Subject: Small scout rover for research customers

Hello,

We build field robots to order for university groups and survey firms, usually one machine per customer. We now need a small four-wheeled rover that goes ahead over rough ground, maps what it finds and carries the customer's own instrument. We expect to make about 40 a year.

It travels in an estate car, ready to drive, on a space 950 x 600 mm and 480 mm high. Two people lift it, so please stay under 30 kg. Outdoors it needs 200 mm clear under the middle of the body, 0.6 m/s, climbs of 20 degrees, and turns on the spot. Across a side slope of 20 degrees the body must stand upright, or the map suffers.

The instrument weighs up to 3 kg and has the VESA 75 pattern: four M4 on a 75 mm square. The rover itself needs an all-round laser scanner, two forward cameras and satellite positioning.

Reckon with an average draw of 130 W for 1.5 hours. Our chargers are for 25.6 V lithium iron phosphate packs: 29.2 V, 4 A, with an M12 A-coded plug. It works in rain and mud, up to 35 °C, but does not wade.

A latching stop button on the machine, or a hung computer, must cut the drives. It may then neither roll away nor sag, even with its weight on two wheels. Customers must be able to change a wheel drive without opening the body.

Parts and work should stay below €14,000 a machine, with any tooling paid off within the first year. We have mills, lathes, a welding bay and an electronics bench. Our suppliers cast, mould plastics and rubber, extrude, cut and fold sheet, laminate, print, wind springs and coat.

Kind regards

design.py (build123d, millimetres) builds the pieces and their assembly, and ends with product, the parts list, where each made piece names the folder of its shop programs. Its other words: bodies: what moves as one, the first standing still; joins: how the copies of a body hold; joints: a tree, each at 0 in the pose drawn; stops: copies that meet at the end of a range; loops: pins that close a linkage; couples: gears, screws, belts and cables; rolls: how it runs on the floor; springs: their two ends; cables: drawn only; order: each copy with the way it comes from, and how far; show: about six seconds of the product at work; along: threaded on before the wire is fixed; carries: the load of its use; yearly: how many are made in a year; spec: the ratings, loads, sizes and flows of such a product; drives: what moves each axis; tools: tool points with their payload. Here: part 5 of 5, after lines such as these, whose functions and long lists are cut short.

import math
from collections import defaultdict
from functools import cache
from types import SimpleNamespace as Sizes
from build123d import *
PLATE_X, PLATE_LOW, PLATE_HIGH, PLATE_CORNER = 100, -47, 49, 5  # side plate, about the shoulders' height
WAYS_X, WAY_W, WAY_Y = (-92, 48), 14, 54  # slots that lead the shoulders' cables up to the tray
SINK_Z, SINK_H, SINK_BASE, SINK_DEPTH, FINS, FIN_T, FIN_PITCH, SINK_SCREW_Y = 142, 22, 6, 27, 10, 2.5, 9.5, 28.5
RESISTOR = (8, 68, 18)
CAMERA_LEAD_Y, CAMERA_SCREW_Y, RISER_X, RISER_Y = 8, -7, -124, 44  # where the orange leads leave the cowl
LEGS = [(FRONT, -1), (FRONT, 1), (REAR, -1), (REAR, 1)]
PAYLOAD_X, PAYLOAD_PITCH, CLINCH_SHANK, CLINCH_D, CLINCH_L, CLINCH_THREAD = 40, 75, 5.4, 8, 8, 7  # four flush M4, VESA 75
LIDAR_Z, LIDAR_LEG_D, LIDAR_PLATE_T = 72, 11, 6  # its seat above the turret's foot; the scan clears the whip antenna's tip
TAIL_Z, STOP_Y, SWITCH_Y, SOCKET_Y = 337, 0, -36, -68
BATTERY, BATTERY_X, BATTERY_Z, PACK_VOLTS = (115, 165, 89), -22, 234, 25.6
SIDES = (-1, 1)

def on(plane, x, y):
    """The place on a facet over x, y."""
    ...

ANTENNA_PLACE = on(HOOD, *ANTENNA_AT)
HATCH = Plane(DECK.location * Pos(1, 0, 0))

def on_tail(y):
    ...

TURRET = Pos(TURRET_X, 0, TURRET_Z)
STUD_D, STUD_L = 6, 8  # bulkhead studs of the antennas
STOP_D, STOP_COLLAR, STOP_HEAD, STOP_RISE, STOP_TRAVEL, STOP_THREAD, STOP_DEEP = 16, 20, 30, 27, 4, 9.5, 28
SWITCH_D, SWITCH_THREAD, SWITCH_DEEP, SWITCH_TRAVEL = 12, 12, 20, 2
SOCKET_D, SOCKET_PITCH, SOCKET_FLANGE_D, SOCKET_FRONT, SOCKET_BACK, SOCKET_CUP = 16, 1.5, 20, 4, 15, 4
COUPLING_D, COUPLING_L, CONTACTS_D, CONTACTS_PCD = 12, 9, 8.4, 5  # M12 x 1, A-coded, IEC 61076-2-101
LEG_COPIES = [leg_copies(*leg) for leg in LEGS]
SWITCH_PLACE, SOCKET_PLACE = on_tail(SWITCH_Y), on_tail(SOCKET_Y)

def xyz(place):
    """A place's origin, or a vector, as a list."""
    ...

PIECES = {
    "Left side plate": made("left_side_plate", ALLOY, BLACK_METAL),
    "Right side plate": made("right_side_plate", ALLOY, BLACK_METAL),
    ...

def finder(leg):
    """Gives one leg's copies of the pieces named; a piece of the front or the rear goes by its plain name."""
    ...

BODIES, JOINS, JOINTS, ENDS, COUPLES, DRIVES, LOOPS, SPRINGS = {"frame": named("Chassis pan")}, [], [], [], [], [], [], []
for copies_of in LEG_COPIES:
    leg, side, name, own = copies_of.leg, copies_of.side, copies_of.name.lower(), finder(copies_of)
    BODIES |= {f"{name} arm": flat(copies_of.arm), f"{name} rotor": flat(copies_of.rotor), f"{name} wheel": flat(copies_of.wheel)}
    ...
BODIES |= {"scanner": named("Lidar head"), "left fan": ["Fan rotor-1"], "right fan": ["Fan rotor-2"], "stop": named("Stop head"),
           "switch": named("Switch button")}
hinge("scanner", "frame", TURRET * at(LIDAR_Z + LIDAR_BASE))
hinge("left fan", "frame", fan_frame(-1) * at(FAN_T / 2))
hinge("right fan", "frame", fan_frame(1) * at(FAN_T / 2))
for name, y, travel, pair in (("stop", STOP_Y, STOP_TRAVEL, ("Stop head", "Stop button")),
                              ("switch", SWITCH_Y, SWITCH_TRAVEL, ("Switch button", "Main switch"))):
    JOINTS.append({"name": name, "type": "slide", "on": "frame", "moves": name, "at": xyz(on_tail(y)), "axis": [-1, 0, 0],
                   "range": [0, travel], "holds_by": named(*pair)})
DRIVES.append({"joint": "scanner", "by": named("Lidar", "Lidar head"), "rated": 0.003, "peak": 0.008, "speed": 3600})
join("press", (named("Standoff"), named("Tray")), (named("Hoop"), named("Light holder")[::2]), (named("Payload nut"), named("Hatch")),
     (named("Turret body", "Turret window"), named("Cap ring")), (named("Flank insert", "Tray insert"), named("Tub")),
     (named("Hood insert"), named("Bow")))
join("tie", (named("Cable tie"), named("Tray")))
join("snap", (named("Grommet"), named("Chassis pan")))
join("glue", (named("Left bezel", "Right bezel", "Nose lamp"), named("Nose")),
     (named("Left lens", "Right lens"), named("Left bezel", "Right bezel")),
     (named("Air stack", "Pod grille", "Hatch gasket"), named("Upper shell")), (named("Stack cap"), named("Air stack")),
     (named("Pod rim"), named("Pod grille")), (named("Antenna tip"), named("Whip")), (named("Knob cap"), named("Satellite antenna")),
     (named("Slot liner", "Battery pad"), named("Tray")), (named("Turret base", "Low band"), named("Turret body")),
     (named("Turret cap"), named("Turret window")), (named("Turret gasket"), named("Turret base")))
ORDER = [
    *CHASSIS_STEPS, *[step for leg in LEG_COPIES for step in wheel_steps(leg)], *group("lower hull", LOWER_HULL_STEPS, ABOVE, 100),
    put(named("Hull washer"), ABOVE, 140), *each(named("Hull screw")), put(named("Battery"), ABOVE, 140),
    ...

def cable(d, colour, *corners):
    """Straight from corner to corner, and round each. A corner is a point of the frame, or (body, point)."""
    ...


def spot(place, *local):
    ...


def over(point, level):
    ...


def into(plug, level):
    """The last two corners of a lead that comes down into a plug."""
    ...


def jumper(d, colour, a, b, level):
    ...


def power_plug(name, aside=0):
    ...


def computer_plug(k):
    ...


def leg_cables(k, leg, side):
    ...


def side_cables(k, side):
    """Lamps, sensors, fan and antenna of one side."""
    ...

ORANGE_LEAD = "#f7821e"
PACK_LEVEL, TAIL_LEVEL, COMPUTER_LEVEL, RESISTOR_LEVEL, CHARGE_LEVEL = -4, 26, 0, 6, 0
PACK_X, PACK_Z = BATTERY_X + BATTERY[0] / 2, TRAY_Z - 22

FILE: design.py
CABLES = [
    *[lead for k, (leg, side) in enumerate(LEGS) for lead in leg_cables(k, leg, side)],
    *[lead for k, side in enumerate(SIDES) for lead in side_cables(k, side)],
    *[cable(3.5, colour, (PACK_X, y, PACK_Z), (WAYS_X[1], y, PACK_Z), over((WAYS_X[1], y), PACK_LEVEL),
            *into(power_plug("battery", aside), PACK_LEVEL))
      for colour, y, aside in (("red", -40, -3.6), ("black", -35, 3.6))],
    cable(4, "red", spot(SOCKET_PLACE, CONTACTS_PCD / 2, 0, -SOCKET_BACK - SOCKET_CUP), spot(SOCKET_PLACE, CONTACTS_PCD / 2, 0, -42),
          over((150, -88), CHARGE_LEVEL), over((45, -88), CHARGE_LEVEL), *into(power_plug("charge"), CHARGE_LEVEL)),
    cable(3, "yellow", spot(on_tail(STOP_Y), -4.4, 0, -STOP_DEEP - 6), spot(on_tail(STOP_Y), -4.4, 0, -50), over((150, -8), TAIL_LEVEL),
          *into(power_plug("stop"), TAIL_LEVEL)),
    cable(3, "grey", spot(SWITCH_PLACE, -2.5, 0, -SWITCH_DEEP - 5), spot(SWITCH_PLACE, -2.5, 0, -48), over((150, SWITCH_Y), TAIL_LEVEL),
          *into(power_plug("switch"), TAIL_LEVEL)),
    jumper(4, "blue", power_plug("computer"), computer_plug(0), COMPUTER_LEVEL),
    cable(5, ORANGE_LEAD, (-PLATE_X + 5, 0, SINK_Z + RESISTOR[2] / 2), (-PLATE_X + 9, 0, 172), (RISER_X, 0, 186), (RISER_X, 0, 258),
          (WAYS_X[0], 0, 304), over((WAYS_X[0], 0), RESISTOR_LEVEL), over((-40, 4), RESISTOR_LEVEL),
          *into(power_plug("resistor"), RESISTOR_LEVEL)),
    cable(3, "grey", spot(TURRET, 0, 0, LIDAR_Z), over(TURRET.position, 44), *into(computer_plug(8), 34)),
    cable(2.5, "black", spot(ANTENNA_PLACE, 0, 0, -STUD_L), spot(ANTENNA_PLACE, 0, 0, -24), *into(computer_plug(5), 34))]


def over_a_stone(leg, roll, seconds=0.8):
    lifts = {f"{other.name.lower()} shoulder": -math.floor(other.leg.droop) * (other is leg) for other in LEG_COPIES}
    return {"move": lifts | {"roll": roll, "scanner": 4 * roll}, "seconds": seconds}


product = {
    "name": "Four-wheeled scout rover on powered arms",
    "yearly": 40,
    "pieces": PIECES,
    "bodies": BODIES,
    "joins": JOINS,
    "joints": JOINTS,
    "stops": ENDS,
    "couples": COUPLES,
    "loops": LOOPS,
    "springs": SPRINGS,
    "drives": DRIVES,
    "rolls": {"along": [-1, 0, 0], "wheels": [[f"{leg.name.lower()} wheel", *finder(leg)("tyre")] for leg in LEG_COPIES]},
    "tools": [{"on": "Hatch-1", "at": xyz(on(HATCH, PAYLOAD_X, 0)), "payload_kg": 3}],
    "carries": [{"on": ["Hatch-1"], "newtons": 30}],
    "order": ORDER,
    "show": [
        {"light": True, "seconds": 0.3}, over_a_stone(None, 150, 1),
        *[over_a_stone(leg, 300 + 150 * k) for k, leg in enumerate(LEG_COPIES)], over_a_stone(None, 900, 1.5)],
    "spec": {"size": [800, 505, 529], "grams": 25000, "volts": PACK_VOLTS, "watts": 130, "run_hours": 1.5,  # the mass is an estimate
             "mates": [["Hatch-1", "VESA 75"]]},
    "cables": CABLES,
}
